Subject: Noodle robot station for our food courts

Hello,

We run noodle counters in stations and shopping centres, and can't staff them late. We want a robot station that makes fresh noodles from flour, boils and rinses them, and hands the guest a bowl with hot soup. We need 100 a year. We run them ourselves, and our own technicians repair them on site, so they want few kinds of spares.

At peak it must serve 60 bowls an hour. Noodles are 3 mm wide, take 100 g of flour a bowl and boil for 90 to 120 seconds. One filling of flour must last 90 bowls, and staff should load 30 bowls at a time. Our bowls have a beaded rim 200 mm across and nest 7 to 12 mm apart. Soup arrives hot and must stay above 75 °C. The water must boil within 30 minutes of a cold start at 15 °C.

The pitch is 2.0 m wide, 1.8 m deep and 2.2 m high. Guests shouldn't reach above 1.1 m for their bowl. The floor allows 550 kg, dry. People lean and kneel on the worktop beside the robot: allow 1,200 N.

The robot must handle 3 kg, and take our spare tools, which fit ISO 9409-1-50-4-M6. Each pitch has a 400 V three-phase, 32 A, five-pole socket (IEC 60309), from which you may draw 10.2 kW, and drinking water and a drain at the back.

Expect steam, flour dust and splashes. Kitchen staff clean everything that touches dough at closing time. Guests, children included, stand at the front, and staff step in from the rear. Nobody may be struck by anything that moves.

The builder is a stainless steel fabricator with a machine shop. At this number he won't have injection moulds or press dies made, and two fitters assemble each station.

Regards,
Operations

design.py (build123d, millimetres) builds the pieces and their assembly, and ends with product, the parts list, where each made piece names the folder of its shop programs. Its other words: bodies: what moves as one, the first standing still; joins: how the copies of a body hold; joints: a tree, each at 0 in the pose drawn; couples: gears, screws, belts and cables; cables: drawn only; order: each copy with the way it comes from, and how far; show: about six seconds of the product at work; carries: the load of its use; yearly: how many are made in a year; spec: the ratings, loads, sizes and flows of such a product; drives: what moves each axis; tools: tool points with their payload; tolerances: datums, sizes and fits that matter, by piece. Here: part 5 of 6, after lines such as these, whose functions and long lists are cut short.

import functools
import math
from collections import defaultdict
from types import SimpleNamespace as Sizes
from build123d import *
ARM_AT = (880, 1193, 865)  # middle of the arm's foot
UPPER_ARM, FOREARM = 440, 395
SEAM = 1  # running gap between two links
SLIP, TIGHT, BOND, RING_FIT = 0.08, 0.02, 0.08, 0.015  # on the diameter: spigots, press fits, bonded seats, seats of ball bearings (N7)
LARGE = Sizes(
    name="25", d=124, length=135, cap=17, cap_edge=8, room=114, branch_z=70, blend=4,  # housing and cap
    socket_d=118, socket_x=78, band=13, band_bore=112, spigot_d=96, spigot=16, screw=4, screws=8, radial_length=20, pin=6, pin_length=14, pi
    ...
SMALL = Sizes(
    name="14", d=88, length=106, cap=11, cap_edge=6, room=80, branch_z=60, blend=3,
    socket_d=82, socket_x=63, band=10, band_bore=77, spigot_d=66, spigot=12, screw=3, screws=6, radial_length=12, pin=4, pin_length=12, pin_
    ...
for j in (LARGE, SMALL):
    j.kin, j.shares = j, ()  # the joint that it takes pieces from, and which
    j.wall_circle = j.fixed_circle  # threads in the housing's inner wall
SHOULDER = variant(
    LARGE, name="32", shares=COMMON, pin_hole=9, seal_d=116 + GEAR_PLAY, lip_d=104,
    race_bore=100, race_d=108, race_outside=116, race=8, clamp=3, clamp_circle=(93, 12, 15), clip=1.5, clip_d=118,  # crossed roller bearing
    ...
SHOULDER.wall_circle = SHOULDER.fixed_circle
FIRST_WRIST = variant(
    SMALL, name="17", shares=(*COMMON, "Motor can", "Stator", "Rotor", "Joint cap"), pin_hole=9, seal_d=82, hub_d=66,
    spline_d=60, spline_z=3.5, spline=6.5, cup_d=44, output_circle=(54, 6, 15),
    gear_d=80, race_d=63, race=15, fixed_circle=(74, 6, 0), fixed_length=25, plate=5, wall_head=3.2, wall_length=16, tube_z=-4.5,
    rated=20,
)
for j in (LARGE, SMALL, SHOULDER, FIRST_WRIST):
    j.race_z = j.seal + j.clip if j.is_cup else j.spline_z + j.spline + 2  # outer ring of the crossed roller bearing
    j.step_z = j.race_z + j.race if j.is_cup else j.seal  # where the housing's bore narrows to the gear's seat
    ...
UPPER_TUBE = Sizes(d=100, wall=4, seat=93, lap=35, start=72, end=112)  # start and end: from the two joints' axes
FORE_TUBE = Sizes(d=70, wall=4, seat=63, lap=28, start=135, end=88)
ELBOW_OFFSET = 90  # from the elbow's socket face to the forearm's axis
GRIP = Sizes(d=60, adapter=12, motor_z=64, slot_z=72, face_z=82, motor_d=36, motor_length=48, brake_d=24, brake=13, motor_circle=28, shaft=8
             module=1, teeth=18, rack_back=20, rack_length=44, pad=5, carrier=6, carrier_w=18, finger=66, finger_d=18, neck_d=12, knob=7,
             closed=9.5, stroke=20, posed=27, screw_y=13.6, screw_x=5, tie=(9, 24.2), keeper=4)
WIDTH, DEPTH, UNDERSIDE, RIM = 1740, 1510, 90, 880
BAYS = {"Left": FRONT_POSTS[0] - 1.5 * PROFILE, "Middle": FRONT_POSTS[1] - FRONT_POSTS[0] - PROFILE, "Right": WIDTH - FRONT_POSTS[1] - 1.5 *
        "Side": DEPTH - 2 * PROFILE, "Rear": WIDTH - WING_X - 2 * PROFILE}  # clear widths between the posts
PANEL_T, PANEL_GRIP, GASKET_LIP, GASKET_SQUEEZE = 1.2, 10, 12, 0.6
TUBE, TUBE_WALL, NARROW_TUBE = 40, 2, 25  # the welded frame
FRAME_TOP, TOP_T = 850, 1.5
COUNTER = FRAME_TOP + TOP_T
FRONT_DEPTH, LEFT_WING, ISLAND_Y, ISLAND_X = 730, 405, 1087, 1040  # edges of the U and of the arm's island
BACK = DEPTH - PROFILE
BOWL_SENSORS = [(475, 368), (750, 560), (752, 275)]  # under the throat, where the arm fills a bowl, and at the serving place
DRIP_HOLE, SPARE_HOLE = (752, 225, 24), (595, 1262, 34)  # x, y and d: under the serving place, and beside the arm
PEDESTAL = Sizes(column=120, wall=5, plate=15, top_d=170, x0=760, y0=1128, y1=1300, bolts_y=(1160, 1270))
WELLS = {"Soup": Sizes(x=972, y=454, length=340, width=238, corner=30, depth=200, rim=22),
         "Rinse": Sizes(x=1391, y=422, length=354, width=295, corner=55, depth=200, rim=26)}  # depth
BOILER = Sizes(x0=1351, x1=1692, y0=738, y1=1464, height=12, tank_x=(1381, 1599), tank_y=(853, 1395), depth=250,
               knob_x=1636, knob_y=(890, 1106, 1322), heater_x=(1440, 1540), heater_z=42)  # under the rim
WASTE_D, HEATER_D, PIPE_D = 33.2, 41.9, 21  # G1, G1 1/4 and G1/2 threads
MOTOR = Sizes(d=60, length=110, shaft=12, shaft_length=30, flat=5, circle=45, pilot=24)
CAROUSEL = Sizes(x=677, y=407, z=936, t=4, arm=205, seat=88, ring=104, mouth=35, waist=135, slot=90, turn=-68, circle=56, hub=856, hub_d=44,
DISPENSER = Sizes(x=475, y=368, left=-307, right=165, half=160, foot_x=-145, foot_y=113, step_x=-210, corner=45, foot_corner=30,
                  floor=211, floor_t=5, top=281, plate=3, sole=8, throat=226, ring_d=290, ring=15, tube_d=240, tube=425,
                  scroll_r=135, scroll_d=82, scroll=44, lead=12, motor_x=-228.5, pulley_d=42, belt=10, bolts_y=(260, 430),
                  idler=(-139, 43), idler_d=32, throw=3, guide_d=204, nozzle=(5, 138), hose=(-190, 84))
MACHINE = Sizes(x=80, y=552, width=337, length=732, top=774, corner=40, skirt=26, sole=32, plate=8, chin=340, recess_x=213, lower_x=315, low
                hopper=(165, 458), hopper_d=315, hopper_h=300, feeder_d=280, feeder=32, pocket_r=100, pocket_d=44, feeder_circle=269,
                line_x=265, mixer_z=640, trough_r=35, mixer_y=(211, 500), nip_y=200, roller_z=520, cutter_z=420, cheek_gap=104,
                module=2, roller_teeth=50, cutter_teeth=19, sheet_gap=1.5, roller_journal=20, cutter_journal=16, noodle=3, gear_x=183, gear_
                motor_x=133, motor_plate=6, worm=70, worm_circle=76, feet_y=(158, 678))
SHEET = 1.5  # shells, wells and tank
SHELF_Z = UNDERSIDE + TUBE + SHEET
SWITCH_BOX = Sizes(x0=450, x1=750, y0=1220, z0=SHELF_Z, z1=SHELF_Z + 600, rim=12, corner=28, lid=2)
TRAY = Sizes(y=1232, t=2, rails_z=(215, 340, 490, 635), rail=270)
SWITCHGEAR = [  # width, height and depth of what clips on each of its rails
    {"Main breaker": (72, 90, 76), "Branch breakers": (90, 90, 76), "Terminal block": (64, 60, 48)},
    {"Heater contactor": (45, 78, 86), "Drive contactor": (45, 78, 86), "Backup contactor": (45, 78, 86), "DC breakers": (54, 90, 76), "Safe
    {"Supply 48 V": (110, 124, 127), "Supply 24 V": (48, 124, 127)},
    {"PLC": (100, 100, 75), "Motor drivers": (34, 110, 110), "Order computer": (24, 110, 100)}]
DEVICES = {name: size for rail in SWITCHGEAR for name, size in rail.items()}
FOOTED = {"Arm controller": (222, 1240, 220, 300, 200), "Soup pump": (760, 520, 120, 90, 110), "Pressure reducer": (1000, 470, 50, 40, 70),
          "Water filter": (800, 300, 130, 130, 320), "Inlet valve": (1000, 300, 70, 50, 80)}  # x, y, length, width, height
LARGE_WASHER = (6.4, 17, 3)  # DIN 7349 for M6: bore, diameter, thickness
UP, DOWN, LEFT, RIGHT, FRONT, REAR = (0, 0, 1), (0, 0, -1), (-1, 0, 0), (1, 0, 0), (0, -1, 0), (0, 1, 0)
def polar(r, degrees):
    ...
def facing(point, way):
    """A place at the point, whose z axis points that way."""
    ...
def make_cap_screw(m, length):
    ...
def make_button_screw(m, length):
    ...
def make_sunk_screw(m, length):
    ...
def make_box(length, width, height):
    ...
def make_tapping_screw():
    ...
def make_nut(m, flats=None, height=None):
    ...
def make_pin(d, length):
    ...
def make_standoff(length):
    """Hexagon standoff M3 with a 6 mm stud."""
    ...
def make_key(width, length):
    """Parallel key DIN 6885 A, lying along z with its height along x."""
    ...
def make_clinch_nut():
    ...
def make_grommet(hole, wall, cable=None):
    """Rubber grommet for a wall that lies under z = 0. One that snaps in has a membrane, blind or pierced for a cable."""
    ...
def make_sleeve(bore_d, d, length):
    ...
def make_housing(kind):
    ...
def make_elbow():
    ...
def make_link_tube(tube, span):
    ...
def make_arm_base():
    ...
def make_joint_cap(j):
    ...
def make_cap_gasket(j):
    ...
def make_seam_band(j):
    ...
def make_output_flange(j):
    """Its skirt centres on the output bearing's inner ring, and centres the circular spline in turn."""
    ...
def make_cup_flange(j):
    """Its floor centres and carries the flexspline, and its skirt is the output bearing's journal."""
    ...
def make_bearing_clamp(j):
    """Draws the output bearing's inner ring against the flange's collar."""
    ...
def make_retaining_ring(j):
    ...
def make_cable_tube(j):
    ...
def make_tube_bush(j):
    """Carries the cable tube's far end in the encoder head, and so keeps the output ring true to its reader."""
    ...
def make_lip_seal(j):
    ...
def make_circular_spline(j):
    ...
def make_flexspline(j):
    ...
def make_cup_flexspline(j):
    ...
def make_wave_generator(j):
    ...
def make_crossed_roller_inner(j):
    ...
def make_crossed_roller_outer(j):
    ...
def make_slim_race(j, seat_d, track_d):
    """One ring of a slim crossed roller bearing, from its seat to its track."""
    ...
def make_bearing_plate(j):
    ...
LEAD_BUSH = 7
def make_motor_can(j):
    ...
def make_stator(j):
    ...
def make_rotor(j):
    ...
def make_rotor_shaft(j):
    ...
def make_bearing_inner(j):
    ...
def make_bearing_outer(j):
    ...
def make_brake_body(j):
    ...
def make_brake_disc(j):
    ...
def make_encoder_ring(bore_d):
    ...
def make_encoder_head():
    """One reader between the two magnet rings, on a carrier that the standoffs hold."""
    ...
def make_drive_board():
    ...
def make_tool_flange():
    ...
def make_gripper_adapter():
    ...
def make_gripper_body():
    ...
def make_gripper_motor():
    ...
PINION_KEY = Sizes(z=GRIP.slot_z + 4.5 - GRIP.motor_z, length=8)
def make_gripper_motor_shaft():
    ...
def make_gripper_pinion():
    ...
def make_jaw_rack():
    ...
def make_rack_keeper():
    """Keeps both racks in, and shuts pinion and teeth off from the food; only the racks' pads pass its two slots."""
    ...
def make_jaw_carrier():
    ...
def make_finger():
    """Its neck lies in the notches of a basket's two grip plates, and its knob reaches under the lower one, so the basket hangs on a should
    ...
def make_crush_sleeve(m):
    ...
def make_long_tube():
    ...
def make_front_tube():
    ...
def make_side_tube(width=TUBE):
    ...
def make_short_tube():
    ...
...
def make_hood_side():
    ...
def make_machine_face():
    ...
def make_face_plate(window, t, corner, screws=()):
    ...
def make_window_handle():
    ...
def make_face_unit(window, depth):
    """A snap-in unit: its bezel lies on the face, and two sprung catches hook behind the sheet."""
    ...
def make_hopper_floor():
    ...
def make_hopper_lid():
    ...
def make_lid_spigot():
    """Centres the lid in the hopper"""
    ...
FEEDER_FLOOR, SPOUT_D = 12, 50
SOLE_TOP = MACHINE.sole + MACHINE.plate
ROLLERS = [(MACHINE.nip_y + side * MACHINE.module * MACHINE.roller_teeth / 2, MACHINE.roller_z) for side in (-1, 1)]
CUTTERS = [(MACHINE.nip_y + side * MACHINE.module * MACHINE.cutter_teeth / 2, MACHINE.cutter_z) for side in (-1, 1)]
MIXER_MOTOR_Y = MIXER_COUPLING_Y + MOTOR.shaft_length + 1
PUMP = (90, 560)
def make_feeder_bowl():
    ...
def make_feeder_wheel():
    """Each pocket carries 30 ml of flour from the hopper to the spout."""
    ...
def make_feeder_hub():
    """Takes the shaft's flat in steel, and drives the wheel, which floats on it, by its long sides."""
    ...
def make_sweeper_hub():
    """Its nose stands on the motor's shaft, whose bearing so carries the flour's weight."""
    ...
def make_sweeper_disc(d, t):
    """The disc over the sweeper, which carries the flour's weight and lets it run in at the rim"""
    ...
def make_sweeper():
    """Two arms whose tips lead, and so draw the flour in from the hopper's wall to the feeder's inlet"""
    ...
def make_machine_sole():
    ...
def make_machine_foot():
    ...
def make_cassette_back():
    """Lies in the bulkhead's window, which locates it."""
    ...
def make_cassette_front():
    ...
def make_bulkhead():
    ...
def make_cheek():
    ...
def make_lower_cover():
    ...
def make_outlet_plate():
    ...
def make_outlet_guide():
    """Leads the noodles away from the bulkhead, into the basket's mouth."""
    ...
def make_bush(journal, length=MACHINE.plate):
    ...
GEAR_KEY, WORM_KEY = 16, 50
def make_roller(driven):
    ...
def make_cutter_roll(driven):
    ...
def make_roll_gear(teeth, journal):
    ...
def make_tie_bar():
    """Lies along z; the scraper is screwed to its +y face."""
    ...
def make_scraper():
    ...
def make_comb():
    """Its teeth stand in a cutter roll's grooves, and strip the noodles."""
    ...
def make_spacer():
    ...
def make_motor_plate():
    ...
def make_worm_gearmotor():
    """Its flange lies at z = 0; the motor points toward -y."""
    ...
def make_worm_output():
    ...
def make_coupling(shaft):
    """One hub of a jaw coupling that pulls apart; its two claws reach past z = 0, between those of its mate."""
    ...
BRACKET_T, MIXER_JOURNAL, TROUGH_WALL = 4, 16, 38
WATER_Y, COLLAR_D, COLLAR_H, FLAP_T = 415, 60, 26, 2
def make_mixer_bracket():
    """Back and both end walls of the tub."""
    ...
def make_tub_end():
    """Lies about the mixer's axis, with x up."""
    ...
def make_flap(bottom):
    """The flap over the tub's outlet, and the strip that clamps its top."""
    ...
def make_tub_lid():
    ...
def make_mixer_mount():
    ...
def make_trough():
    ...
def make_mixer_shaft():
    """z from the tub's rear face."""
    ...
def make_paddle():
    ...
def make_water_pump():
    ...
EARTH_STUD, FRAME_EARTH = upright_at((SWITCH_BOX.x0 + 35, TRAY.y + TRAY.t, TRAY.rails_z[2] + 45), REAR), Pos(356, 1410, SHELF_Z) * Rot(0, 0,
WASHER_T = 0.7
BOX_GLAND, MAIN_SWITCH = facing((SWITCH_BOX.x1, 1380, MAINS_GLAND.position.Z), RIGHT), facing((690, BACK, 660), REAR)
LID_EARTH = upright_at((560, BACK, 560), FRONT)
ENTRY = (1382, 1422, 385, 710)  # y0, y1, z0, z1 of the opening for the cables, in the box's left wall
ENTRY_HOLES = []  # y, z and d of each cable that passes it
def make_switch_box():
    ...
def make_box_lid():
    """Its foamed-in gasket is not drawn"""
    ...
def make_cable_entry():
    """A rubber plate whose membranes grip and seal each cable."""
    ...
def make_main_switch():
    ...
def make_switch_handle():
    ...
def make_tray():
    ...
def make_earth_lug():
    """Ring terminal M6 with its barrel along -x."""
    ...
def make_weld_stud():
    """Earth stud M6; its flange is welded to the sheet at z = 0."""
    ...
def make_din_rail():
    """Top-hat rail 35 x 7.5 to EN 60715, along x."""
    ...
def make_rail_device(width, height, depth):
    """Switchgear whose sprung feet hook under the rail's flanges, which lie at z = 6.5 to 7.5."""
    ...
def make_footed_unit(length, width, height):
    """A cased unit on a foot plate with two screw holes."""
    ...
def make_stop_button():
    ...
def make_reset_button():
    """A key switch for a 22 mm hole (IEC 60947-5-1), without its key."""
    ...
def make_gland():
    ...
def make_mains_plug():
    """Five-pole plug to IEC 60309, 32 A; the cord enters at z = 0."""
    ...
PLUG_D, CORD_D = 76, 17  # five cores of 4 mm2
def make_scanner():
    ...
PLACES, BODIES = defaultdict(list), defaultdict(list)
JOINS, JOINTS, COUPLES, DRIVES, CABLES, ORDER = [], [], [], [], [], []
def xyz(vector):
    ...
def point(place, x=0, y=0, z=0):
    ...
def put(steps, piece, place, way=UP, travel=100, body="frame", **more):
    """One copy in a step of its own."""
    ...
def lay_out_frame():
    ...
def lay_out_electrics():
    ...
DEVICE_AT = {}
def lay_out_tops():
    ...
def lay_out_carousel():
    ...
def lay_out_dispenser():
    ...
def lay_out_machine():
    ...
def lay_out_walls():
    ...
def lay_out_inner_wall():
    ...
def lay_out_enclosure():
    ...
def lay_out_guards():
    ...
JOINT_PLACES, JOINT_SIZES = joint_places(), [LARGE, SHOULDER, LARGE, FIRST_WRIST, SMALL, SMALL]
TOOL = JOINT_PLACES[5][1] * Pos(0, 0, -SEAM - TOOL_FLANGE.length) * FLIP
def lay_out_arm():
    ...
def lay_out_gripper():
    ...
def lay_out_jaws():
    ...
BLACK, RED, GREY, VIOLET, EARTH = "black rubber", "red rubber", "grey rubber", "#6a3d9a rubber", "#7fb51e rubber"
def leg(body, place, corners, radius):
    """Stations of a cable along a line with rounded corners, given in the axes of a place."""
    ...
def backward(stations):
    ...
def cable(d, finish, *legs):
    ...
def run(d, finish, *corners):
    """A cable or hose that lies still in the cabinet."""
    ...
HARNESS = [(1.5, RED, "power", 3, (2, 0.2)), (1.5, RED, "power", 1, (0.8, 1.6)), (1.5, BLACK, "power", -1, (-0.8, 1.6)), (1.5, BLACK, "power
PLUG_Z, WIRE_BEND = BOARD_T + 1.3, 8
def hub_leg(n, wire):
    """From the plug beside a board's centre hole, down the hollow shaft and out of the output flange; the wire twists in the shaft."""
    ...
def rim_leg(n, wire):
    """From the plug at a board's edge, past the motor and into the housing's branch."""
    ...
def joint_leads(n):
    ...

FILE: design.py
def lay_out_arm_cables():
    o3, (x, y, length, _, _) = JOINT_PLACES[2][1], FOOTED["Arm controller"]
    hole_z = UNDERSIDE + TUBE + PEDESTAL.plate + COLUMN_HOLE.position.Z
    for wire in HARNESS:
        d, finish, _, _, (u, v) = wire
        column = [(x + length / 2, ARM_AT[1] + v, hole_z - u), (ARM_AT[0] + u, ARM_AT[1] + v, hole_z - u), (ARM_AT[0] + u, ARM_AT[1] + v, ARM_AT[2])]
        elbow = [(u, v, -12), (u, v, -SEAM - ELBOW_OFFSET + u + 25), (60, v, -SEAM - ELBOW_OFFSET + u), (FORE_TUBE.start + 40, v, -SEAM - ELBOW_OFFSET + u)]
        cable(d, finish, leg("frame", Pos(), column, 40), backward(hub_leg(0, wire)))
        cable(d, finish, rim_leg(0, wire), backward(hub_leg(1, wire)))
        cable(d, finish, rim_leg(1, wire), backward(rim_leg(2, wire)))
        cable(d, finish, hub_leg(2, wire), leg("forearm", o3, elbow, 40), backward(rim_leg(3, wire)))
        for n in (3, 4):
            cable(d, finish, hub_leg(n, wire), backward(rim_leg(n + 1, wire)))
        cable(d, finish, hub_leg(5, wire), leg("hand", TOOL, [(u, v, -6), (u, v, GRIP.motor_z - GRIP.motor_length - GRIP.brake)], WIRE_BEND))
    for n in range(6):
        joint_leads(n)


def terminal(device, u=0, side=1):
    """A point on the upper or lower row of terminals of a device on the rails; its wire leaves toward the rear."""
    _, height, depth = DEVICES[device]
    return point(DEVICE_AT[device], u, side * 0.4 * height, 0.7 * depth)


def lay_out_switch_box_wires():
    (x, _, z), y = MAINS_GLAND.position, BOX_GLAND.position.Y
    plug, feed = (x, DEPTH + 140, PLUG_D / 2), Vector(point(MAIN_SWITCH, z=-24)) + Vector(0, 0, -24)
    put(ORDER, "Mains plug", facing(plug, REAR), UP, 100)
    run(CORD_D, BLACK, plug, (x, DEPTH + 65, PLUG_D / 2), (x, DEPTH + 65, z), (x, y, z), (feed.X - 25, y, z), (feed.X - 25, y, 330), (feed.X, feed.Y, 500), xyz(feed))
    a, b = xyz(feed + Vector(-24, 0, 24)), terminal("Main breaker", -18)
    run(12, BLACK, a, (a[0] - 90, a[1], a[2]), (a[0] - 90, a[1], b[2] + 120), (b[0], a[1], b[2]), b)
    # from, its place in the row, its row; the same for the other end; diameter
    links = [("Main breaker", -15, -1, "Branch breakers", 20, -1, 12), ("Branch breakers", 30, 1, "Heater contactor", 0, 1, 10), ("Branch breakers", 0, 1, "Supply 48 V", -30, -1, 8),
             ("Branch breakers", -20, 1, "Supply 24 V", -12, -1, 8), ("Supply 48 V", -30, 1, "Drive contactor", -10, 1, 7), ("Supply 24 V", 12, 1, "Drive contactor", 10, 1, 7),
             ("Drive contactor", -12, -1, "Backup contactor", 2, -1, 7), ("Drive contactor", -2, -1, "Backup contactor", 12, -1, 7),
             ("Backup contactor", -12, 1, "DC breakers", 0, 1, 7), ("Backup contactor", 0, 1, "DC breakers", 18, 1, 7),
             ("DC breakers", 0, -1, "Motor drivers", -10, -1, 6), ("DC breakers", 18, -1, "Motor drivers", 10, -1, 7),
             ("Supply 24 V", 12, -1, "Terminal block", -24, 1, 5), ("Terminal block", -12, 1, "PLC", -30, -1, 4), ("Terminal block", 0, 1, "Order computer", 4, -1, 4), ("Terminal block", 20, 1, "Safety relay", 16, 1, 3),
             ("Safety relay", -18, 1, "Drive contactor", 19, 1, 3), ("Safety relay", -12, 1, "Backup contactor", 17, 1, 3), ("Safety relay", -6, 1, "Heater contactor", 17, 1, 3),
             ("Safety relay", 0, 1, "PLC", 0, -1, 3), ("Safety relay", 6, 1, "Motor drivers", -3, -1, 3),
             ("PLC", 20, -1, "Motor drivers", 3, -1, 4), ("PLC", -15, -1, "Heater contactor", -17, 1, 3), ("PLC", 35, -1, "Order computer", -6, -1, 4)]
    for k, (*ends, d) in enumerate(links):
        a, b, y = terminal(*ends[:3]), terminal(*ends[3:]), TRAY.y + 140 + k
        run(d, GREY, a, (a[0], y, a[2]), (b[0], y, b[2]), b)
    a, lug = terminal("Terminal block", 28), point(EARTH_STUD, -22, 0, WASHER_T + 3)
    run(4, EARTH, a, (a[0], TRAY.y + 140, a[2]), (lug[0] + 25, TRAY.y + 140, lug[2]), (lug[0] + 25, lug[1], lug[2]), lug)
    a, lug = terminal("Terminal block", 12, -1), point(LID_EARTH, -22, 0, WASHER_T + 3)
    run(4, EARTH, a, (a[0], BACK - 30, a[2]), (lug[0] - 40, BACK - 30, lug[2] - 60), (lug[0] - 40, lug[1], lug[2]), lug)


def lay_out_cabinet_cables():
    def field(d, finish, device, u, route):
        """From the tray, through the entry plate, into the left wing, each cable in a lane of its own; route gives the rest from that lane's x and z."""
        k = len(ENTRY_HOLES)
        a, x, y, z = terminal(device, u, 1 if device in SWITCHGEAR[3] else -1), 340 - 4 * k, ENTRY[0] + 8 + 12 * (k % 3), ENTRY[3] - 10 - 9 * k
        ENTRY_HOLES.append((y, z, d))
        rise = [(a[0], y, a[2]), (a[0], y, z)] if abs(a[2] - z) > 9 * d else [(a[0], y - 60, a[2]), (a[0], y, z)] if device not in SWITCHGEAR[3] else [(a[0], y, a[2]), (SWITCH_BOX.x0 + 25, y, z)]
        run(d, finish, a, *rise, (x, y, z), *route(x, z))

    def to_machine(k, *corners):
        hole = Vector(MACHINE_HOLE) + Vector(polar(12 * (k < 9), 40 * k))
        inside = [(MACHINE.x + x, MACHINE.y + y, COUNTER + z) for x, y, z in corners]
        return lambda x, z: [(x, hole.Y, z), (hole.X, hole.Y, z), (hole.X, hole.Y, inside[0][2]), *inside]

    def to_front(*corners):
        return lambda x, z: [(x, corners[0][1], z), (corners[0][0], corners[0][1], z), *corners]

    def to_boiler(x_lane, *corners):
        return lambda x, z: [(x, FRONT_DEPTH - 80, z), (x_lane, FRONT_DEPTH - 80, z), (x_lane, FRONT_DEPTH - 80, corners[0][2]), *corners]

    def over_box(*corners):
        y, top = SCANNER_GROMMET.position.Y, SWITCH_BOX.z1 + 50
        return lambda x, z: [(x, y, z), (x, y, top), (corners[0][0], y, top), *corners]

    m, b, (feeder_x, feeder_y) = MACHINE, BOILER, MACHINE.hopper
    feeder_end, cutter_end, mixer_end = m.top - SHEET - m.feeder - MOTOR.length, m.motor_x - MOTOR.length, MIXER_MOTOR_Y + MOTOR.length
    worm, way_y = (m.motor_x - m.worm / 2, ROLLERS[1][0] + 172, ROLLERS[1][1] - 34), m.mixer_y[1] - 60
    field(6, BLACK, "Motor drivers", -14, to_machine(0, (feeder_x, feeder_y, 560), (feeder_x, feeder_y, feeder_end)))
    field(6, BLACK, "Motor drivers", -8, to_machine(1, (120, way_y, 517), (m.line_x, way_y, 517), (m.line_x, mixer_end - 20, 517), (m.line_x, mixer_end - 20, m.mixer_z - 26)))
    field(6, BLACK, "Motor drivers", -2, to_machine(2, (worm[0], worm[1] + 110, 300), (worm[0], worm[1] + 110, worm[2]), worm))
    field(6, BLACK, "Motor drivers", 4, to_machine(3, (cutter_end + 25, CUTTERS[0][0], 250), (cutter_end + 25, CUTTERS[0][0], CUTTERS[0][1] - 26)))
    motor_end = COUNTER + DISPENSER.floor - MOTOR.length
    field(6, BLACK, "Motor drivers", 10, to_front((DISPENSER_HOLE[0], DISPENSER_HOLE[1] + 8, motor_end)))
    field(6, BLACK, "Motor drivers", 15, to_front((CAROUSEL.x, CAROUSEL.y, FRAME_TOP - 3 - MOTOR.length)))
    field(4, GREY, "PLC", -46, to_machine(4, (PUMP[0] - 15, PUMP[1], 160), (PUMP[0] - 15, PUMP[1], SOLE_TOP + 70)))
    for k, (window, depth) in enumerate(((DISPLAY, 30), (KEYPAD, 16), (TICKET, 16))):
        y, z = window[1] - 25 - 10 * k, (window[2] + window[3]) / 2 - 60 * (k == 0)
        field(4, GREY, "Order computer", 7 * k - 7, to_machine(5 + k, (150, m.length - 11, 180 + 20 * k), (150, m.length - 11, z), (250, m.length - 11, z), (270, y, z), (m.width - depth, y, z)))
    (y, z, _), (trim_y, trim_z, _) = SWITCHES.values()
    middle, (_, length, height) = m.x + FACE_X - SWITCH[0] / 2, SWITCH
    field(4, GREY, "Safety relay", -19, to_machine(9, (120, way_y + 8, 526), (270, way_y + 8, 526), (295, y + length / 2, z + height / 2), (FACE_X - SWITCH[0], y + length / 2, z + height / 2)))
    run(4, GREY, *[(middle, m.y + at, COUNTER + (z + trim_z + height) / 2) for at in (y, trim_y + length)])
    valve_x, valve_y, _, _, valve_h = FOOTED["Inlet valve"]
    field(4, GREY, "PLC", -38, to_front((valve_x, valve_y, SHELF_Z + valve_h)))
    for k, heater in enumerate(HEATERS):
        x, y, z = point(Pos(0, 0, COUNTER) * heater, z=30)
        field(10, BLACK, "Heater contactor", 20 * k - 10, to_boiler(x, (x, y, 460), (x, y, z - 26)))
    x, y, z = point(Pos(0, 0, COUNTER) * TANK_FLOAT, z=14)
    field(4, GREY, "PLC", -30, to_boiler(x, (x, y, z)))
    under = COUNTER + b.height - 40
    field(5, GREY, "PLC", -22, to_boiler(b.knob_x, (b.knob_x, b.knob_y[0] - 10, 790), (b.knob_x, b.knob_y[0] - 10, under)))
    for one, other in zip(b.knob_y, b.knob_y[1:]):
        run(5, GREY, (b.knob_x, one + 10, under), (b.knob_x, one + 10, 790), (b.knob_x, other - 10, 790), (b.knob_x, other - 10, under))
    for k, (y, heater) in enumerate(zip(b.knob_y, (*HEATERS, HEATERS[1]))):  # capillaries, to the bulbs in the heaters' pockets
        end = point(Pos(0, 0, COUNTER) * heater, z=18 + 6 * k)
        top = (end[0], end[1], end[2] + 26)
        run(1.5, "copper", (b.knob_x + 8, y, under), (b.knob_x + 8, y, 720 + 6 * k), (b.knob_x + 8, end[1], 720 + 6 * k), (*top[:2], 720 + 6 * k), top)
    for k, (x, y) in enumerate(BOWL_SENSORS):
        field(4, GREY, "PLC", 8 * k - 14, to_front((x, y, COUNTER - 45)))
    (x, y, z), grommet_at = SCANNER.position, SCANNER_GROMMET.position
    field(5, GREY, "Safety relay", -13, over_box((ISLAND_X - 80, grommet_at.Y, grommet_at.Z), (x, grommet_at.Y, grommet_at.Z), (x, y, grommet_at.Z), (x, y, z)))
    x, y, z = point(STOP_BUTTONS[0], z=-42)
    field(5, GREY, "Safety relay", -7, over_box((x, y - 45, z), (x, y, z)))
    x, y, z = point(STOP_BUTTONS[1], z=-42)
    field(5, GREY, "Safety relay", -1, to_boiler(x + 10, (x + 10, y - 40, 440), (x, y - 40, z), (x, y, z)))
    x, y, z = point(STOP_BUTTONS[2], z=-42)
    field(5, GREY, "Safety relay", 5, to_front((x + 70, y, z), (x, y, z)))
    field(5, GREY, "Safety relay", 11, to_front(point(FRONT_SCANNER)))
    x, y, z = point(Pos(0, 0, COUNTER) * TANK_WASTE, 20, -95, VALVE_Z - 40)
    field(4, GREY, "PLC", 10, to_boiler(x, (x, y, z)))
    soup, (pump_x, pump_y, _, _, pump_h) = Pos(WELLS["Soup"].x, WELLS["Soup"].y, COUNTER), FOOTED["Soup pump"]
    field(5, GREY, "PLC", 18, to_front((pump_x - 45, pump_y, SHELF_Z + pump_h)))
    field(7, BLACK, "Branch breakers", 38, to_front(point(soup, -70, -50, -WELLS["Soup"].depth - SHEET - SOUP_MAT[2])))
    x, y, _, _, height = FOOTED["Arm controller"]
    for k, (device, u, d) in enumerate((("DC breakers", -18, 8), ("PLC", 26, 5), ("Safety relay", 20, 5))):
        field(d, BLACK, device, u, lambda x, z: [(x, y + 40 * k - 40, z), (x, y + 40 * k - 40, SHELF_Z + height)])
    lug = point(FRAME_EARTH, -22, 0, WASHER_T + 3)
    field(4, EARTH, "Terminal block", -24, to_front((lug[0], lug[1] - 80, lug[2]), lug))
    lug = point(COVER_EARTH, -22, 0, WASHER_T + 3)
    field(4, EARTH, "Terminal block", -12, lambda x, z: [(x, BACK - 130, z), (lug[0] - 90, BACK - 130, z), (lug[0] - 90, lug[1], lug[2]), lug])
    lug = point(PANEL_EARTH, -22, 0, WASHER_T + 3)
    field(4, EARTH, "Terminal block", 0, to_boiler(lug[0] - 50, (lug[0] - 50, lug[1], lug[2]), lug))
    lug = point(SOUP_EARTH, -22, 0, WELD_STUD.flange + WASHER_T + 3)
    field(4, EARTH, "Terminal block", 24, to_front((lug[0], lug[1] - 40, lug[2]), lug))
    x, y, z = point(RESET_BUTTON, z=-42)
    field(4, GREY, "Safety relay", 15.5, to_front((x + 70, y, z), (x, y, z)))

    # water: wall, filter, valve, then boiler, rinse well, or pressure reducer, dosing pump and mixer; three drains, which overflows and drip hole join
    filter_x, filter_y, filter_d, _, _ = FOOTED["Water filter"]
    (inlet_x, low), *drains = HOSE_HOLES
    hose, valve_z = "#3b6fb5 rubber", SHELF_Z + 40
    run(16, hose, (inlet_x, DEPTH + 10, low), (inlet_x, 140, low), (filter_x, 140, low), (filter_x, filter_y - filter_d / 2, low))
    run(16, hose, (filter_x + filter_d / 2, filter_y, valve_z), (valve_x - 35, filter_y, valve_z))
    x, y, z = point(Pos(0, 0, COUNTER) * TANK_INLET, z=8)
    run(16, hose, (valve_x + 35, valve_y, valve_z), (1260, valve_y, valve_z), (1260, 610, 300), (x, y - 70, 420), (x, y - 70, z), (x, y, z))
    x, y, z = point(Pos(0, 0, COUNTER) * TANK_OVERFLOW, z=8)
    tail = point(Pos(0, 0, COUNTER) * TANK_WASTE, 0, -21, VALVE_Z - VALVE_LENGTH + 18)  # under the valve's ball
    run(16, GREY, (x, y, z), (x, y - 70, z), (x, y - 70, tail[2]), (tail[0], tail[1] - 80, tail[2]), tail)
    rinse = Pos(WELLS["Rinse"].x, WELLS["Rinse"].y, COUNTER)
    x, y, z = point(rinse * RINSE_INLET, z=8)
    run(16, hose, (valve_x, valve_y - 25, valve_z), (valve_x, y - 65, valve_z), (x, y - 65, valve_z), (x, y - 65, z), (x, y, z))
    (x, y, z), tail = point(rinse * RINSE_OVERFLOW, z=8), point(rinse, 0, WELLS["Rinse"].width / 4 - WASTE_D / 2, -WELLS["Rinse"].depth - 30)
    run(16, GREY, (x, y, z), (x, y - 65, z), (x, y - 65, tail[2]), (tail[0], tail[1] - 80, tail[2]), tail)
    tail = point(soup, 0, WELLS["Soup"].width / 4 - WASTE_D / 2, -WELLS["Soup"].depth - 30)
    cable(30, GREY, leg("frame", Pos(), [(*DRIP_HOLE[:2], COUNTER - 30), (*DRIP_HOLE[:2], tail[2]), (tail[0], DRIP_HOLE[1] + 60, tail[2]), tail], 100))
    hole, pump = Vector(MACHINE_HOLE) + Vector(polar(12, 320)), Vector(m.x + PUMP[0], m.y + PUMP[1], COUNTER + SOLE_TOP + 45)
    _, reducer_y, _, reducer_w, _ = FOOTED["Pressure reducer"]
    run(8, hose, (valve_x, valve_y + 25, valve_z), (valve_x, reducer_y - reducer_w / 2, valve_z))
    run(8, hose, (valve_x, reducer_y + reducer_w / 2, valve_z), (valve_x, 620, valve_z), (hole.X, 620, valve_z), (hole.X, hole.Y, valve_z), (hole.X, hole.Y, pump.Z), (hole.X, pump.Y - 45, pump.Z))
    dosing = [(PUMP[0] + 15, PUMP[1], SOLE_TOP + 70), (PUMP[0] + 15, PUMP[1], 330), (170, 580, 400), (170, 580, 725), (m.line_x - 45, 520, 725), (m.line_x - 45, WATER_Y, 725), (m.line_x, WATER_Y, 725), (m.line_x, WATER_Y, m.mixer_z + 36)]
    cable(6, "clear", leg("frame", Pos(m.x, m.y, COUNTER), dosing, 30))
    outlets = [(w.x, w.y + w.width / 4, COUNTER - w.depth - 45) for w in WELLS.values()] + [point(Pos(0, 0, COUNTER) * TANK_WASTE, z=VALVE_Z - VALVE_LENGTH)]
    for (x, y, z), (out, _), fall in zip(outlets, (drains[0], drains[2], drains[1]), (420, 320, low)):
        middle = [(out, y, fall), (out, 1000, low)] if y < FRONT_DEPTH else [(out, y + 110, low)]
        cable(30, GREY, leg("frame", Pos(), [(x, y, z), (x, y, fall), *middle, (out, DEPTH + 10, low)], 100))

    # soup: well, pump, then up the dispenser's foot and along its head to the nozzle
    d, (x, y, z), top = DISPENSER, point(soup, *SOUP_OUTLET, -WELLS["Soup"].depth - 25), SHELF_Z + pump_h
    run(12, "white rubber", (x, y, z), (x, y, z - 150), (pump_x + 35, pump_y, top + 100), (pump_x + 35, pump_y, top))
    head, (hole_x, hole_y) = Pos(d.x, d.y, COUNTER), DISPENSER_HOLE
    way = [(hole_x - d.x, hole_y - d.y - 8, 25), (*d.hose, 110), (*d.hose, 262), (d.hose[0], 148, 262), (-60, 148, 262), (*d.nozzle, 262), (*d.nozzle, d.floor + 18)]
    cable(10, "white rubber", leg("frame", Pos(), [(pump_x, pump_y, top), (pump_x, pump_y, 400), (hole_x, hole_y - 8, 400), *[point(head, *at) for at in way]], 31))


def lay_out_cables():
    lay_out_arm_cables()
    lay_out_switch_box_wires()
    lay_out_cabinet_cables()


lay_out_frame()
lay_out_electrics()

lay_out_inner_wall()
lay_out_tops()
lay_out_carousel()
lay_out_dispenser()
lay_out_machine()
lay_out_walls()
lay_out_enclosure()
lay_out_arm()
lay_out_gripper()
lay_out_jaws()
lay_out_guards()
lay_out_cables()

if __name__ == "__main__":

    def copies(piece, part):
        return [place * part for place in PLACES[piece]]

    assembly = Compound(children=[
        *copies("Long tube", make_long_tube()),  # Long tube
        *copies("Front tube", make_front_tube()),  # Front tube
        *copies("Side tube", make_side_tube()),  # Side tube
        *copies("Narrow tube", make_side_tube(NARROW_TUBE)),  # Narrow tube
        *copies("Short tube", make_short_tube()),  # Short tube
        *copies("Island tube", make_island_tube()),  # Island tube
        *copies("Pedestal tube", make_pedestal_tube()),  # Pedestal tube
        *copies("Foot boss", make_foot_boss()),  # Foot boss
        *copies("Upright", make_upright()),  # Upright
        *copies("Dry shelf", make_shelf("Dry shelf")),  # Dry shelf
        *copies("Island shelf", make_shelf("Island shelf")),  # Island shelf
        *copies("Wet shelf", make_shelf("Wet shelf")),  # Wet shelf
        *copies("Crush sleeve M6", make_crush_sleeve(6)),  # Crush sleeve M6
        *copies("Crush sleeve M8", make_crush_sleeve(8)),  # Crush sleeve M8
        *copies("Crush sleeve M10", make_crush_sleeve(10)),  # Crush sleeve M10
        *copies("Carousel bridge", make_carousel_bridge()),  # Carousel bridge
        *copies("Plate lug", make_box(*PLATE_LUG)),  # Plate lug
        *copies("Toothed washer", make_sleeve(6.4, 11, WASHER_T)),  # Toothed washer
        *copies("Earth lug", make_earth_lug()),  # Earth lug
        *copies("Foot", make_foot()),  # Foot
        *copies("Pedestal foot", make_pedestal_foot()),  # Pedestal foot
        *copies("Pedestal column", make_pedestal_column()),  # Pedestal column
        *copies("Pedestal top", make_pedestal_top()),  # Pedestal top
        *copies("Column grommet", make_grommet(24, PEDESTAL.wall)),  # Column grommet
        *copies("Switch box", make_switch_box()),  # Switch box
        *copies("Switch box lid", make_box_lid()),  # Switch box lid
        *copies("Cable entry", make_cable_entry()),  # Cable entry
        *copies("Main switch", make_main_switch()),  # Main switch
        *copies("Switch handle", make_switch_handle()),  # Switch handle
        *copies("Electrical tray", make_tray()),  # Electrical tray
        *copies("DIN rail", make_din_rail()),  # DIN rail
        *copies("Main breaker", make_rail_device(*DEVICES["Main breaker"])),  # Main breaker
        *copies("Branch breakers", make_rail_device(*DEVICES["Branch breakers"])),  # Branch breakers
        *copies("Drive contactor", make_rail_device(*DEVICES["Drive contactor"])),  # Drive contactor
        *copies("Backup contactor", make_rail_device(*DEVICES["Backup contactor"])),  # Backup contactor
        *copies("DC breakers", make_rail_device(*DEVICES["DC breakers"])),  # DC breakers
        *copies("Heater contactor", make_rail_device(*DEVICES["Heater contactor"])),  # Heater contactor
        *copies("Safety relay", make_rail_device(*DEVICES["Safety relay"])),  # Safety relay
        *copies("Terminal block", make_rail_device(*DEVICES["Terminal block"])),  # Terminal block
        *copies("Supply 48 V", make_rail_device(*DEVICES["Supply 48 V"])),  # Supply 48 V
        *copies("Supply 24 V", make_rail_device(*DEVICES["Supply 24 V"])),  # Supply 24 V
        *copies("PLC", make_rail_device(*DEVICES["PLC"])),  # PLC
        *copies("Motor drivers", make_rail_device(*DEVICES["Motor drivers"])),  # Motor drivers
        *copies("Order computer", make_rail_device(*DEVICES["Order computer"])),  # Order computer
        *copies("Arm controller", make_footed_unit(*FOOTED["Arm controller"][2:])),  # Arm controller
        *copies("Soup pump", make_footed_unit(*FOOTED["Soup pump"][2:])),  # Soup pump
        *copies("Pressure reducer", make_footed_unit(*FOOTED["Pressure reducer"][2:])),  # Pressure reducer
        *copies("Water filter", make_footed_unit(*FOOTED["Water filter"][2:])),  # Water filter
        *copies("Inlet valve", make_footed_unit(*FOOTED["Inlet valve"][2:])),  # Inlet valve
        *copies("Inner wall", make_inner_wall()),  # Inner wall
        *copies("Safety scanner", make_scanner()),  # Safety scanner
        *copies("Scanner shelf", make_scanner_shelf()),  # Scanner shelf
        *copies("Cover grommet", make_grommet(16, PANEL_T, cable=5)),  # Cover grommet
        *copies("Island plate", make_island_plate()),  # Island plate
        *copies("Front top", make_front_top()),  # Front top
        *copies("Top grommet", make_grommet(40, TOP_T)),  # Top grommet
        *copies("Drip spigot", make_sleeve(DRIP_HOLE[2], DRIP_HOLE[2] + 2 * TUBE_WALL, 30)),  # Drip spigot
        *copies("Bowl sensor", make_bowl_sensor()),  # Bowl sensor
        *copies("Left top", make_left_top()),  # Left top
        *copies("Blind grommet", make_grommet(SPARE_HOLE[2], TOP_T, cable=0)),  # Blind grommet
        *copies("Right top", make_right_top()),  # Right top
        *copies("Large washer M6", make_sleeve(*LARGE_WASHER)),  # Large washer M6
        *copies("Pedestal seal", make_sleeve(PEDESTAL.top_d + 0.1, PEDESTAL.top_d + 10, 3)),  # Pedestal seal
        *copies("Soup well rim", make_well_rim(WELLS["Soup"])),  # Soup well rim
        *copies("Soup well wall", make_well_wall(WELLS["Soup"])),  # Soup well wall
        *copies("Soup well floor", make_well_floor(WELLS["Soup"], [SOUP_OUTLET])),  # Soup well floor
        *copies("Weld stud M6x16", make_weld_stud()),  # Weld stud M6x16
        *copies("Waste", make_waste()),  # Waste
        *copies("Waste nut", make_nut(WASTE_D, 41, 8)),  # Waste nut
        *copies("Waste plug", make_waste_plug()),  # Waste plug
        *copies("Soup heater", make_box(*SOUP_MAT)),  # Soup heater
        *copies("Rinse well rim", make_well_rim(WELLS["Rinse"])),  # Rinse well rim
        *copies("Rinse well wall", make_well_wall(WELLS["Rinse"])),  # Rinse well wall
        *copies("Rinse well front", make_well_wall(WELLS["Rinse"], (RINSE_INLET, RINSE_OVERFLOW))),  # Rinse well front
        *copies("Rinse well floor", make_well_floor(WELLS["Rinse"])),  # Rinse well floor
        *copies("Tank connector", make_tank_connector()),  # Tank connector
        *copies("Pipe nut", make_nut(PIPE_D, 27, 6)),  # Pipe nut
        *copies("Boiler rim", make_boiler_rim()),  # Boiler rim
        *copies("Boiler tank", make_tank()),  # Boiler tank
        *copies("Tank side", make_tank_side()),  # Tank side
        *copies("Basket seat", make_basket_seat()),  # Basket seat
        *copies("Thermostat", make_thermostat()),  # Thermostat
        *copies("Thermostat spindle", make_thermostat_spindle()),  # Thermostat spindle
        *copies("Thermostat nut", make_nut(10, 13, 3)),  # Thermostat nut
        *copies("Knob", make_knob()),  # Knob
        *copies("Immersion heater", make_heater()),  # Immersion heater
        *copies("Heater nut", make_nut(HEATER_D, 50, 8)),  # Heater nut
        *copies("Float switch", make_float_switch()),  # Float switch
        *copies("Tank jacket", make_tank_jacket()),  # Tank jacket
        *copies("Drain valve", make_drain_valve()),  # Drain valve
        *copies("Basket", make_basket()),  # Basket
        *copies("Grip plate", make_grip_plate()),  # Grip plate
        *copies("Gearmotor", make_gearmotor()),  # Gearmotor
        *copies("Gearmotor shaft", make_gearmotor_shaft()),  # Gearmotor shaft
        *copies("Carousel collar", make_carousel_collar()),  # Carousel collar
        *copies("Carousel hub", make_carousel_hub()),  # Carousel hub
        *copies("Carousel plate", make_carousel_plate()),  # Carousel plate
        *copies("Seat rim", make_seat_rim()),  # Seat rim
        *copies("Dispenser sole", make_foot_sole()),  # Dispenser sole
        *copies("Foot wall", make_foot_wall()),  # Foot wall
        *copies("Foot back", make_foot_back()),  # Foot back
        *copies("Head floor", make_head_plate(DISPENSER.floor, DISPENSER.floor_t, motor=True)),  # Head floor
        *copies("Throat liner", make_throat_liner()),  # Throat liner
        *copies("Motor pulley", make_pulley(MOTOR.shaft + SLIP)),  # Motor pulley
        *copies("Scroll sleeve", make_scroll_sleeve()),  # Scroll sleeve
        *copies("Scroll", make_scroll()),  # Scroll
        *copies("Scroll pulley", make_pulley(20)),  # Scroll pulley
        *copies("Idler stud", make_idler_stud()),  # Idler stud
        *copies("Idler roller", make_idler_roller()),  # Idler roller
        *copies("Hose grommet", make_grommet(18, DISPENSER.floor_t, cable=11)),  # Hose grommet
        *copies("Soup nozzle", make_soup_nozzle()),  # Soup nozzle
        *copies("Nut M12x1", make_nut(12, 17, 4)),  # Nut M12x1
        *copies("Toothed belt", make_belt()),  # Toothed belt
        *copies("Head top", make_head_plate(DISPENSER.top, DISPENSER.plate)),  # Head top
        *copies("Head wall", make_head_wall()),  # Head wall
        *copies("Head back", make_head_back()),  # Head back
        *copies("Throat ring", make_throat_ring()),  # Throat ring
        *copies("Bowl tube", make_clear_tube(DISPENSER.tube_d, 4, DISPENSER.tube)),  # Bowl tube
        *copies("Bowl guide", make_bowl_guide()),  # Bowl guide
        *copies("Machine sole", make_machine_sole()),  # Machine sole
        *copies("Machine foot", make_machine_foot()),  # Machine foot
        *copies("Bulkhead", make_bulkhead()),  # Bulkhead
        *copies("Lower cover", make_lower_cover()),  # Lower cover
        *copies("Outlet plate", make_outlet_plate()),  # Outlet plate
        *copies("Outlet guide", make_outlet_guide()),  # Outlet guide
        *copies("Cheek", make_cheek()),  # Cheek
        *copies("Cassette back", make_cassette_back()),  # Cassette back
        *copies("Cassette front", make_cassette_front()),  # Cassette front
        *copies("Roller bush", make_bush(MACHINE.roller_journal)),  # Roller bush
        *copies("Cutter bush", make_bush(MACHINE.cutter_journal)),  # Cutter bush
        *copies("Idle roller", make_roller(False)),  # Idle roller
        *copies("Driven roller", make_roller(True)),  # Driven roller
        *copies("Driven cutter roll", make_cutter_roll(True)),  # Driven cutter roll
        *copies("Idle cutter roll", make_cutter_roll(False)),  # Idle cutter roll
        *copies("Tie bar", make_tie_bar()),  # Tie bar
        *copies("Scraper", make_scraper()),  # Scraper
        *copies("Comb", make_comb()),  # Comb
        *copies("Roller gear key", make_key(6, GEAR_KEY)),  # Roller gear key
        *copies("Roller gear", make_roll_gear(MACHINE.roller_teeth, MACHINE.roller_journal)),  # Roller gear
        *copies("Cutter gear key", make_key(5, GEAR_KEY)),  # Cutter gear key
        *copies("Cutter gear", make_roll_gear(MACHINE.cutter_teeth, MACHINE.cutter_journal)),  # Cutter gear
        *copies("Worm key", make_key(6, WORM_KEY)),  # Worm key
        *copies("Coupling", make_coupling(MACHINE.cutter_journal)),  # Coupling
        *copies("Motor coupling", make_coupling(MOTOR.shaft)),  # Motor coupling
        *copies("Spacer", make_spacer()),  # Spacer
        *copies("Motor plate", make_motor_plate()),  # Motor plate
        *copies("Worm gearmotor", make_worm_gearmotor()),  # Worm gearmotor
        *copies("Worm gearmotor hub", make_worm_output()),  # Worm gearmotor hub
        *copies("Mixer bracket", make_mixer_bracket()),  # Mixer bracket
        *copies("Trough", make_trough()),  # Trough
        *copies("Outlet flap", make_flap(-41)),  # Outlet flap
        *copies("Flap strip", make_flap(21)),  # Flap strip
        *copies("Tub lid", make_tub_lid()),  # Tub lid
        *copies("Flour collar", make_clear_tube(COLLAR_D, 2, COLLAR_H)),  # Flour collar
        *copies("Tub end", make_tub_end()),  # Tub end
        *copies("Mixer mount", make_mixer_mount()),  # Mixer mount
        *copies("Mixer shaft", make_mixer_shaft()),  # Mixer shaft
        *copies("Paddle", make_paddle()),  # Paddle
        *copies("Mixer bush", make_bush(MIXER_JOURNAL)),  # Mixer bush
        *copies("Mixer gearmotor", make_gearmotor()),  # Mixer gearmotor
        *copies("Mixer gearmotor shaft", make_gearmotor_shaft()),  # Mixer gearmotor shaft
        *copies("Water pump", make_water_pump()),  # Water pump
        *copies("Hood", make_hood()),  # Hood
        *copies("Hood side", make_hood_side()),  # Hood side
        *copies("Machine face", make_machine_face()),  # Machine face
        *copies("Machine window", make_face_plate(WINDOW, 4, 18, WINDOW_SCREWS)),  # Machine window
        *copies("Face trim", make_face_plate(TRIM, SHEET, 3, TRIM_SCREWS)),  # Face trim
        *copies("Guard switch", make_box(*SWITCH)),  # Guard switch
        *copies("Switch actuator", make_box(*SWITCH_KEY)),  # Switch actuator
        *copies("Window handle", make_window_handle()),  # Window handle
        *copies("Touch display", make_face_unit(DISPLAY, 30)),  # Touch display
        *copies("Keypad", make_face_unit(KEYPAD, 16)),  # Keypad
        *copies("Code reader", make_face_unit(TICKET, 16)),  # Code reader
        *copies("Feeder bowl", make_feeder_bowl()),  # Feeder bowl
        *copies("Flour spout", make_clear_tube(SPOUT_D, 2, 40)),  # Flour spout
        *copies("Feeder wheel", make_feeder_wheel()),  # Feeder wheel
        *copies("Feeder hub", make_feeder_hub()),  # Feeder hub
        *copies("Hopper floor", make_hopper_floor()),  # Hopper floor
        *copies("Sweeper hub", make_sweeper_hub()),  # Sweeper hub
        *copies("Sweeper", make_sweeper()),  # Sweeper
        *copies("Relief disc", make_sweeper_disc(SWEEPER.disc, SWEEPER.disc_t)),  # Relief disc
        *copies("Hopper", make_clear_tube(MACHINE.hopper_d, 4, MACHINE.hopper_h)),  # Hopper
        *copies("Hopper lid", make_hopper_lid()),  # Hopper lid
        *copies("Lid spigot", make_lid_spigot()),  # Lid spigot
        *copies("Island door", make_island_door()),  # Island door
        *copies("Island fascia", make_island_fascia()),  # Island fascia
        *copies("Island cover", make_island_cover()),  # Island cover
        *copies("Stop button", make_stop_button()),  # Stop button
        *copies("Reset button", make_reset_button()),  # Reset button
        *copies("Button nut", make_nut(22, 27, 6)),  # Button nut
        *copies("Cable gland", make_gland()),  # Cable gland
        *copies("Gland nut", make_nut(25, 30, 6)),  # Gland nut
        *copies("Wall hatch", make_hatch(WALL_HATCH)),  # Wall hatch
        *copies("Corner post", make_corner_post()),  # Corner post
        *copies("Front rail", make_front_rail()),  # Front rail
        *copies("Slot nut", make_slot_nut()),  # Slot nut
        *copies("Middle post", make_middle_post()),  # Middle post
        *copies("Side rail", make_rail(BAYS["Side"])),  # Side rail
        *copies("Rear rail", make_rail(BAYS["Rear"])),  # Rear rail
        *copies("Left panel", make_panel(BAYS["Left"])),  # Left panel
        *copies("Left panel gasket", make_panel_gasket(BAYS["Left"])),  # Left panel gasket
        *copies("Middle panel", make_panel(BAYS["Middle"])),  # Middle panel
        *copies("Middle panel gasket", make_panel_gasket(BAYS["Middle"])),  # Middle panel gasket
        *copies("Right panel", make_panel(BAYS["Right"])),  # Right panel
        *copies("Right panel gasket", make_panel_gasket(BAYS["Right"])),  # Right panel gasket
        *copies("Side panel", make_panel(BAYS["Side"])),  # Side panel
        *copies("Left side panel", make_left_side_panel()),  # Left side panel
        *copies("Side panel gasket", make_panel_gasket(BAYS["Side"])),  # Side panel gasket
        *copies("Rear panel", make_rear_panel()),  # Rear panel
        *copies("Rear panel gasket", make_panel_gasket(BAYS["Rear"])),  # Rear panel gasket
        *copies("Heater hatch", make_hatch(HEATER_HATCH)),  # Heater hatch
        *copies("Left rail", make_anchored_rail(BAYS["Left"], 1)),  # Left rail
        *copies("Middle rail", make_rail(BAYS["Middle"])),  # Middle rail
        *copies("Right rail", make_anchored_rail(BAYS["Right"], 0)),  # Right rail
        *copies("Rail anchor", make_rail_anchor()),  # Rail anchor
        *copies("Left counter seal", make_counter_seal(BAYS["Left"])),  # Left counter seal
        *copies("Middle counter seal", make_counter_seal(BAYS["Middle"])),  # Middle counter seal
        *copies("Right counter seal", make_counter_seal(BAYS["Right"])),  # Right counter seal
        *copies("Side counter seal", make_counter_seal(BAYS["Side"])),  # Side counter seal
        *copies("Rear counter seal", make_counter_seal(BAYS["Rear"])),  # Rear counter seal
        *copies("Arm base", make_arm_base()),  # Arm base
        *copies("Motor can 25", make_motor_can(LARGE)),  # Motor can 25
        *copies("Lead grommet", make_sleeve(5, LEAD_BUSH - BOND, 2)),  # Lead grommet
        *copies("Stator 25", make_stator(LARGE)),  # Stator 25
        *copies("Rotor shaft 25", make_rotor_shaft(LARGE)),  # Rotor shaft 25
        *copies("Rotor 25", make_rotor(LARGE)),  # Rotor 25
        *copies("Bearing plate 25", make_bearing_plate(LARGE)),  # Bearing plate 25
        *copies("Flexspline 25", make_flexspline(LARGE)),  # Flexspline 25
        *copies("Output bearing 25 inner ring", make_crossed_roller_inner(LARGE)),  # Output bearing 25 inner ring
        *copies("Output bearing 25 outer ring", make_crossed_roller_outer(LARGE)),  # Output bearing 25 outer ring
        *copies("Wave generator 25", make_wave_generator(LARGE)),  # Wave generator 25
        *copies("Circular spline 25", make_circular_spline(LARGE)),  # Circular spline 25
        *copies("Base housing", make_housing("base")),  # Base housing
        *copies("Output flange 25", make_output_flange(LARGE)),  # Output flange 25
        *copies("Cable tube 25", make_cable_tube(LARGE)),  # Cable tube 25
        *copies("Tube bush 25", make_tube_bush(LARGE)),  # Tube bush 25
        *copies("Lip seal 25", make_lip_seal(LARGE)),  # Lip seal 25
        *copies("Brake 25", make_brake_body(LARGE)),  # Brake 25
        *copies("Brake disc 25", make_brake_disc(LARGE)),  # Brake disc 25
        *copies("Motor encoder ring 25", make_encoder_ring(LARGE.tail)),  # Motor encoder ring 25
        *copies("Encoder head", make_encoder_head()),  # Encoder head
        *copies("Standoff M3x18", make_standoff(18)),  # Standoff M3x18
        *copies("Output encoder ring 25", make_encoder_ring(LARGE.tube_d + BOND)),  # Output encoder ring 25
        *copies("Drive board", make_drive_board()),  # Drive board
        *copies("Standoff M3x14", make_standoff(14)),  # Standoff M3x14
        *copies("Cap gasket 25", make_cap_gasket(LARGE)),  # Cap gasket 25
        *copies("Joint cap 25", make_joint_cap(LARGE)),  # Joint cap 25
        *copies("Seam band 25", make_seam_band(LARGE)),  # Seam band 25
        *copies("Link dowel 6x14", make_pin(LARGE.pin, LARGE.pin_length)),  # Link dowel 6x14
        *copies("Shoulder housing", make_housing("shoulder")),  # Shoulder housing
        *copies("Motor can 32", make_motor_can(SHOULDER)),  # Motor can 32
        *copies("Stator 32", make_stator(SHOULDER)),  # Stator 32
        *copies("Rotor shaft 32", make_rotor_shaft(SHOULDER)),  # Rotor shaft 32
        *copies("Rotor 32", make_rotor(SHOULDER)),  # Rotor 32
        *copies("Bearing plate 32", make_bearing_plate(SHOULDER)),  # Bearing plate 32
        *copies("Circular spline 32", make_circular_spline(SHOULDER)),  # Circular spline 32
        *copies("Wave generator 32", make_wave_generator(SHOULDER)),  # Wave generator 32
        *copies("Flexspline 32", make_cup_flexspline(SHOULDER)),  # Flexspline 32
        *copies("Output flange 32", make_cup_flange(SHOULDER)),  # Output flange 32
        *copies("Output bearing 32 inner ring", make_slim_race(SHOULDER, SHOULDER.race_bore, SHOULDER.race_d - 0.1)),  # Output bearing 32 inner ring
        *copies("Output bearing 32 outer ring", make_slim_race(SHOULDER, SHOULDER.race_outside, SHOULDER.race_d)),  # Output bearing 32 outer ring
        *copies("Bearing clamp 32", make_bearing_clamp(SHOULDER)),  # Bearing clamp 32
        *copies("Cable tube 32", make_cable_tube(SHOULDER)),  # Cable tube 32
        *copies("Retaining ring 32", make_retaining_ring(SHOULDER)),  # Retaining ring 32
        *copies("Lip seal 32", make_lip_seal(SHOULDER)),  # Lip seal 32
        *copies("Joint cap 32", make_joint_cap(SHOULDER)),  # Joint cap 32
        *copies("Upper arm tube", make_link_tube(UPPER_TUBE, UPPER_ARM)),  # Upper arm tube
        *copies("Elbow housing", make_housing("elbow")),  # Elbow housing
        *copies("Forearm elbow", make_elbow()),  # Forearm elbow
        *copies("Forearm tube", make_link_tube(FORE_TUBE, FOREARM)),  # Forearm tube
        *copies("Motor can 14", make_motor_can(SMALL)),  # Motor can 14
        *copies("Stator 14", make_stator(SMALL)),  # Stator 14
        *copies("Rotor shaft 14", make_rotor_shaft(SMALL)),  # Rotor shaft 14
        *copies("Rotor 14", make_rotor(SMALL)),  # Rotor 14
        *copies("Bearing plate 14", make_bearing_plate(SMALL)),  # Bearing plate 14
        *copies("Flexspline 14", make_flexspline(SMALL)),  # Flexspline 14
        *copies("Output bearing 14 inner ring", make_crossed_roller_inner(SMALL)),  # Output bearing 14 inner ring
        *copies("Output bearing 14 outer ring", make_crossed_roller_outer(SMALL)),  # Output bearing 14 outer ring
        *copies("Wave generator 14", make_wave_generator(SMALL)),  # Wave generator 14
        *copies("Circular spline 14", make_circular_spline(SMALL)),  # Circular spline 14
        *copies("Forearm housing", make_housing("forearm")),  # Forearm housing
        *copies("Output flange 14", make_output_flange(SMALL)),  # Output flange 14
        *copies("Cable tube 14", make_cable_tube(SMALL)),  # Cable tube 14
        *copies("Tube bush 14", make_tube_bush(SMALL)),  # Tube bush 14
        *copies("Lip seal 14", make_lip_seal(SMALL)),  # Lip seal 14
        *copies("Brake 14", make_brake_body(SMALL)),  # Brake 14
        *copies("Brake disc 14", make_brake_disc(SMALL)),  # Brake disc 14
        *copies("Motor encoder ring 14", make_encoder_ring(SMALL.tail)),  # Motor encoder ring 14
        *copies("Output encoder ring 14", make_encoder_ring(SMALL.tube_d + BOND)),  # Output encoder ring 14
        *copies("Standoff M3x12", make_standoff(12)),  # Standoff M3x12
        *copies("Cap gasket 14", make_cap_gasket(SMALL)),  # Cap gasket 14
        *copies("Joint cap 14", make_joint_cap(SMALL)),  # Joint cap 14
        *copies("Rotor shaft 17", make_rotor_shaft(FIRST_WRIST)),  # Rotor shaft 17
        *copies("Bearing plate 17", make_bearing_plate(FIRST_WRIST)),  # Bearing plate 17
        *copies("Flexspline 17", make_flexspline(FIRST_WRIST)),  # Flexspline 17
        *copies("Output bearing 17 inner ring", make_crossed_roller_inner(FIRST_WRIST)),  # Output bearing 17 inner ring
        *copies("Output bearing 17 outer ring", make_crossed_roller_outer(FIRST_WRIST)),  # Output bearing 17 outer ring
        *copies("Wave generator 17", make_wave_generator(FIRST_WRIST)),  # Wave generator 17
        *copies("Circular spline 17", make_circular_spline(FIRST_WRIST)),  # Circular spline 17
        *copies("Output flange 17", make_output_flange(FIRST_WRIST)),  # Output flange 17
        *copies("Cable tube 17", make_cable_tube(FIRST_WRIST)),  # Cable tube 17
        *copies("Lip seal 17", make_lip_seal(FIRST_WRIST)),  # Lip seal 17
        *copies("Wrist housing", make_housing("wrist")),  # Wrist housing
        *copies("Seam band 14", make_seam_band(SMALL)),  # Seam band 14
        *copies("Link dowel 4x12", make_pin(SMALL.pin, SMALL.pin_length)),  # Link dowel 4x12
        *copies("Tool flange", make_tool_flange()),  # Tool flange
        *copies("Gripper adapter", make_gripper_adapter()),  # Gripper adapter
        *copies("Gripper body", make_gripper_body()),  # Gripper body
        *copies("Gripper motor", make_gripper_motor()),  # Gripper motor
        *copies("Gripper motor shaft", make_gripper_motor_shaft()),  # Gripper motor shaft
        *copies("Pinion key", make_key(2, PINION_KEY.length)),  # Pinion key
        *copies("Gripper pinion", make_gripper_pinion()),  # Gripper pinion
        *copies("Jaw rack", make_jaw_rack()),  # Jaw rack
        *copies("Rack keeper", make_rack_keeper()),  # Rack keeper
        *copies("Jaw carrier", make_jaw_carrier()),  # Jaw carrier
        *copies("Finger", make_finger()),  # Finger
        *copies("Left guard", make_left_guard()),  # Left guard
        *copies("Right guard", make_right_guard()),  # Right guard
        *copies("Mains plug", make_mains_plug()),  # Mains plug
        *copies("Bearing 6802 inner ring", make_bearing_inner(SMALL)),  # Bearing 6802 inner ring
        *copies("Bearing 6802 outer ring", make_bearing_outer(SMALL)),  # Bearing 6802 outer ring
        *copies("Bearing 6805 inner ring", make_bearing_inner(LARGE)),  # Bearing 6805 inner ring
        *copies("Bearing 6805 outer ring", make_bearing_outer(LARGE)),  # Bearing 6805 outer ring
        *copies("Black screw M4x8", make_button_screw(4, 8)),  # Black screw M4x8
        *copies("Black tapping screw", make_tapping_screw()),  # Black tapping screw
        *copies("Button screw M4x10", make_button_screw(4, 10)),  # Button screw M4x10
        *copies("Button screw M4x8", make_button_screw(4, 8)),  # Button screw M4x8
        *copies("Button screw M5x10", make_button_screw(5, 10)),  # Button screw M5x10
        *copies("Button screw M5x12", make_button_screw(5, 12)),  # Button screw M5x12
        *copies("Button screw M5x16", make_button_screw(5, 16)),  # Button screw M5x16
        *copies("Button screw M5x30", make_button_screw(5, 30)),  # Button screw M5x30
        *copies("Button screw M5x8", make_button_screw(5, 8)),  # Button screw M5x8
        *copies("Button screw M6x10", make_button_screw(6, 10)),  # Button screw M6x10
        *copies("Button screw M6x12", make_button_screw(6, 12)),  # Button screw M6x12
        *copies("Button screw M6x16", make_button_screw(6, 16)),  # Button screw M6x16
        *copies("Button screw M8x20", make_button_screw(8, 20)),  # Button screw M8x20
        *copies("Cap screw M10x70", make_cap_screw(10, 70)),  # Cap screw M10x70
        *copies("Cap screw M3x10", make_cap_screw(3, 10)),  # Cap screw M3x10
        *copies("Cap screw M3x12", make_cap_screw(3, 12)),  # Cap screw M3x12
        *copies("Cap screw M3x16", make_cap_screw(3, 16)),  # Cap screw M3x16
        *copies("Cap screw M3x25", make_cap_screw(3, 25)),  # Cap screw M3x25
        *copies("Cap screw M3x30", make_cap_screw(3, 30)),  # Cap screw M3x30
        *copies("Cap screw M4x25", make_cap_screw(4, 25)),  # Cap screw M4x25
        *copies("Cap screw M4x35", make_cap_screw(4, 35)),  # Cap screw M4x35
        *copies("Cap screw M4x45", make_cap_screw(4, 45)),  # Cap screw M4x45
        *copies("Cap screw M4x80", make_cap_screw(4, 80)),  # Cap screw M4x80
        *copies("Cap screw M5x80", make_cap_screw(5, 80)),  # Cap screw M5x80
        *copies("Cap screw M6x16", make_cap_screw(6, 16)),  # Cap screw M6x16
        *copies("Cap screw M6x25", make_cap_screw(6, 25)),  # Cap screw M6x25
        *copies("Cap screw M6x50", make_cap_screw(6, 50)),  # Cap screw M6x50
        *copies("Cap screw M6x80", make_cap_screw(6, 80)),  # Cap screw M6x80
        *copies("Cap screw M8x16 with thread lock", make_cap_screw(8, 16)),  # Cap screw M8x16 with thread lock
        *copies("Cap screw M8x25", make_cap_screw(8, 25)),  # Cap screw M8x25
        *copies("Cap screw M8x50", make_cap_screw(8, 50)),  # Cap screw M8x50
        *copies("Cap screw M8x55", make_cap_screw(8, 55)),  # Cap screw M8x55
        *copies("Clinch nut M4", make_clinch_nut()),  # Clinch nut M4
        *copies("Clinch stud M6x16", make_pin(6, 16)),  # Clinch stud M6x16
        *copies("Clinch stud M6x55", make_pin(6, 55)),  # Clinch stud M6x55
        *copies("Countersunk screw M3x12", make_sunk_screw(3, 12)),  # Countersunk screw M3x12
        *copies("Countersunk screw M4x16", make_sunk_screw(4, 16)),  # Countersunk screw M4x16
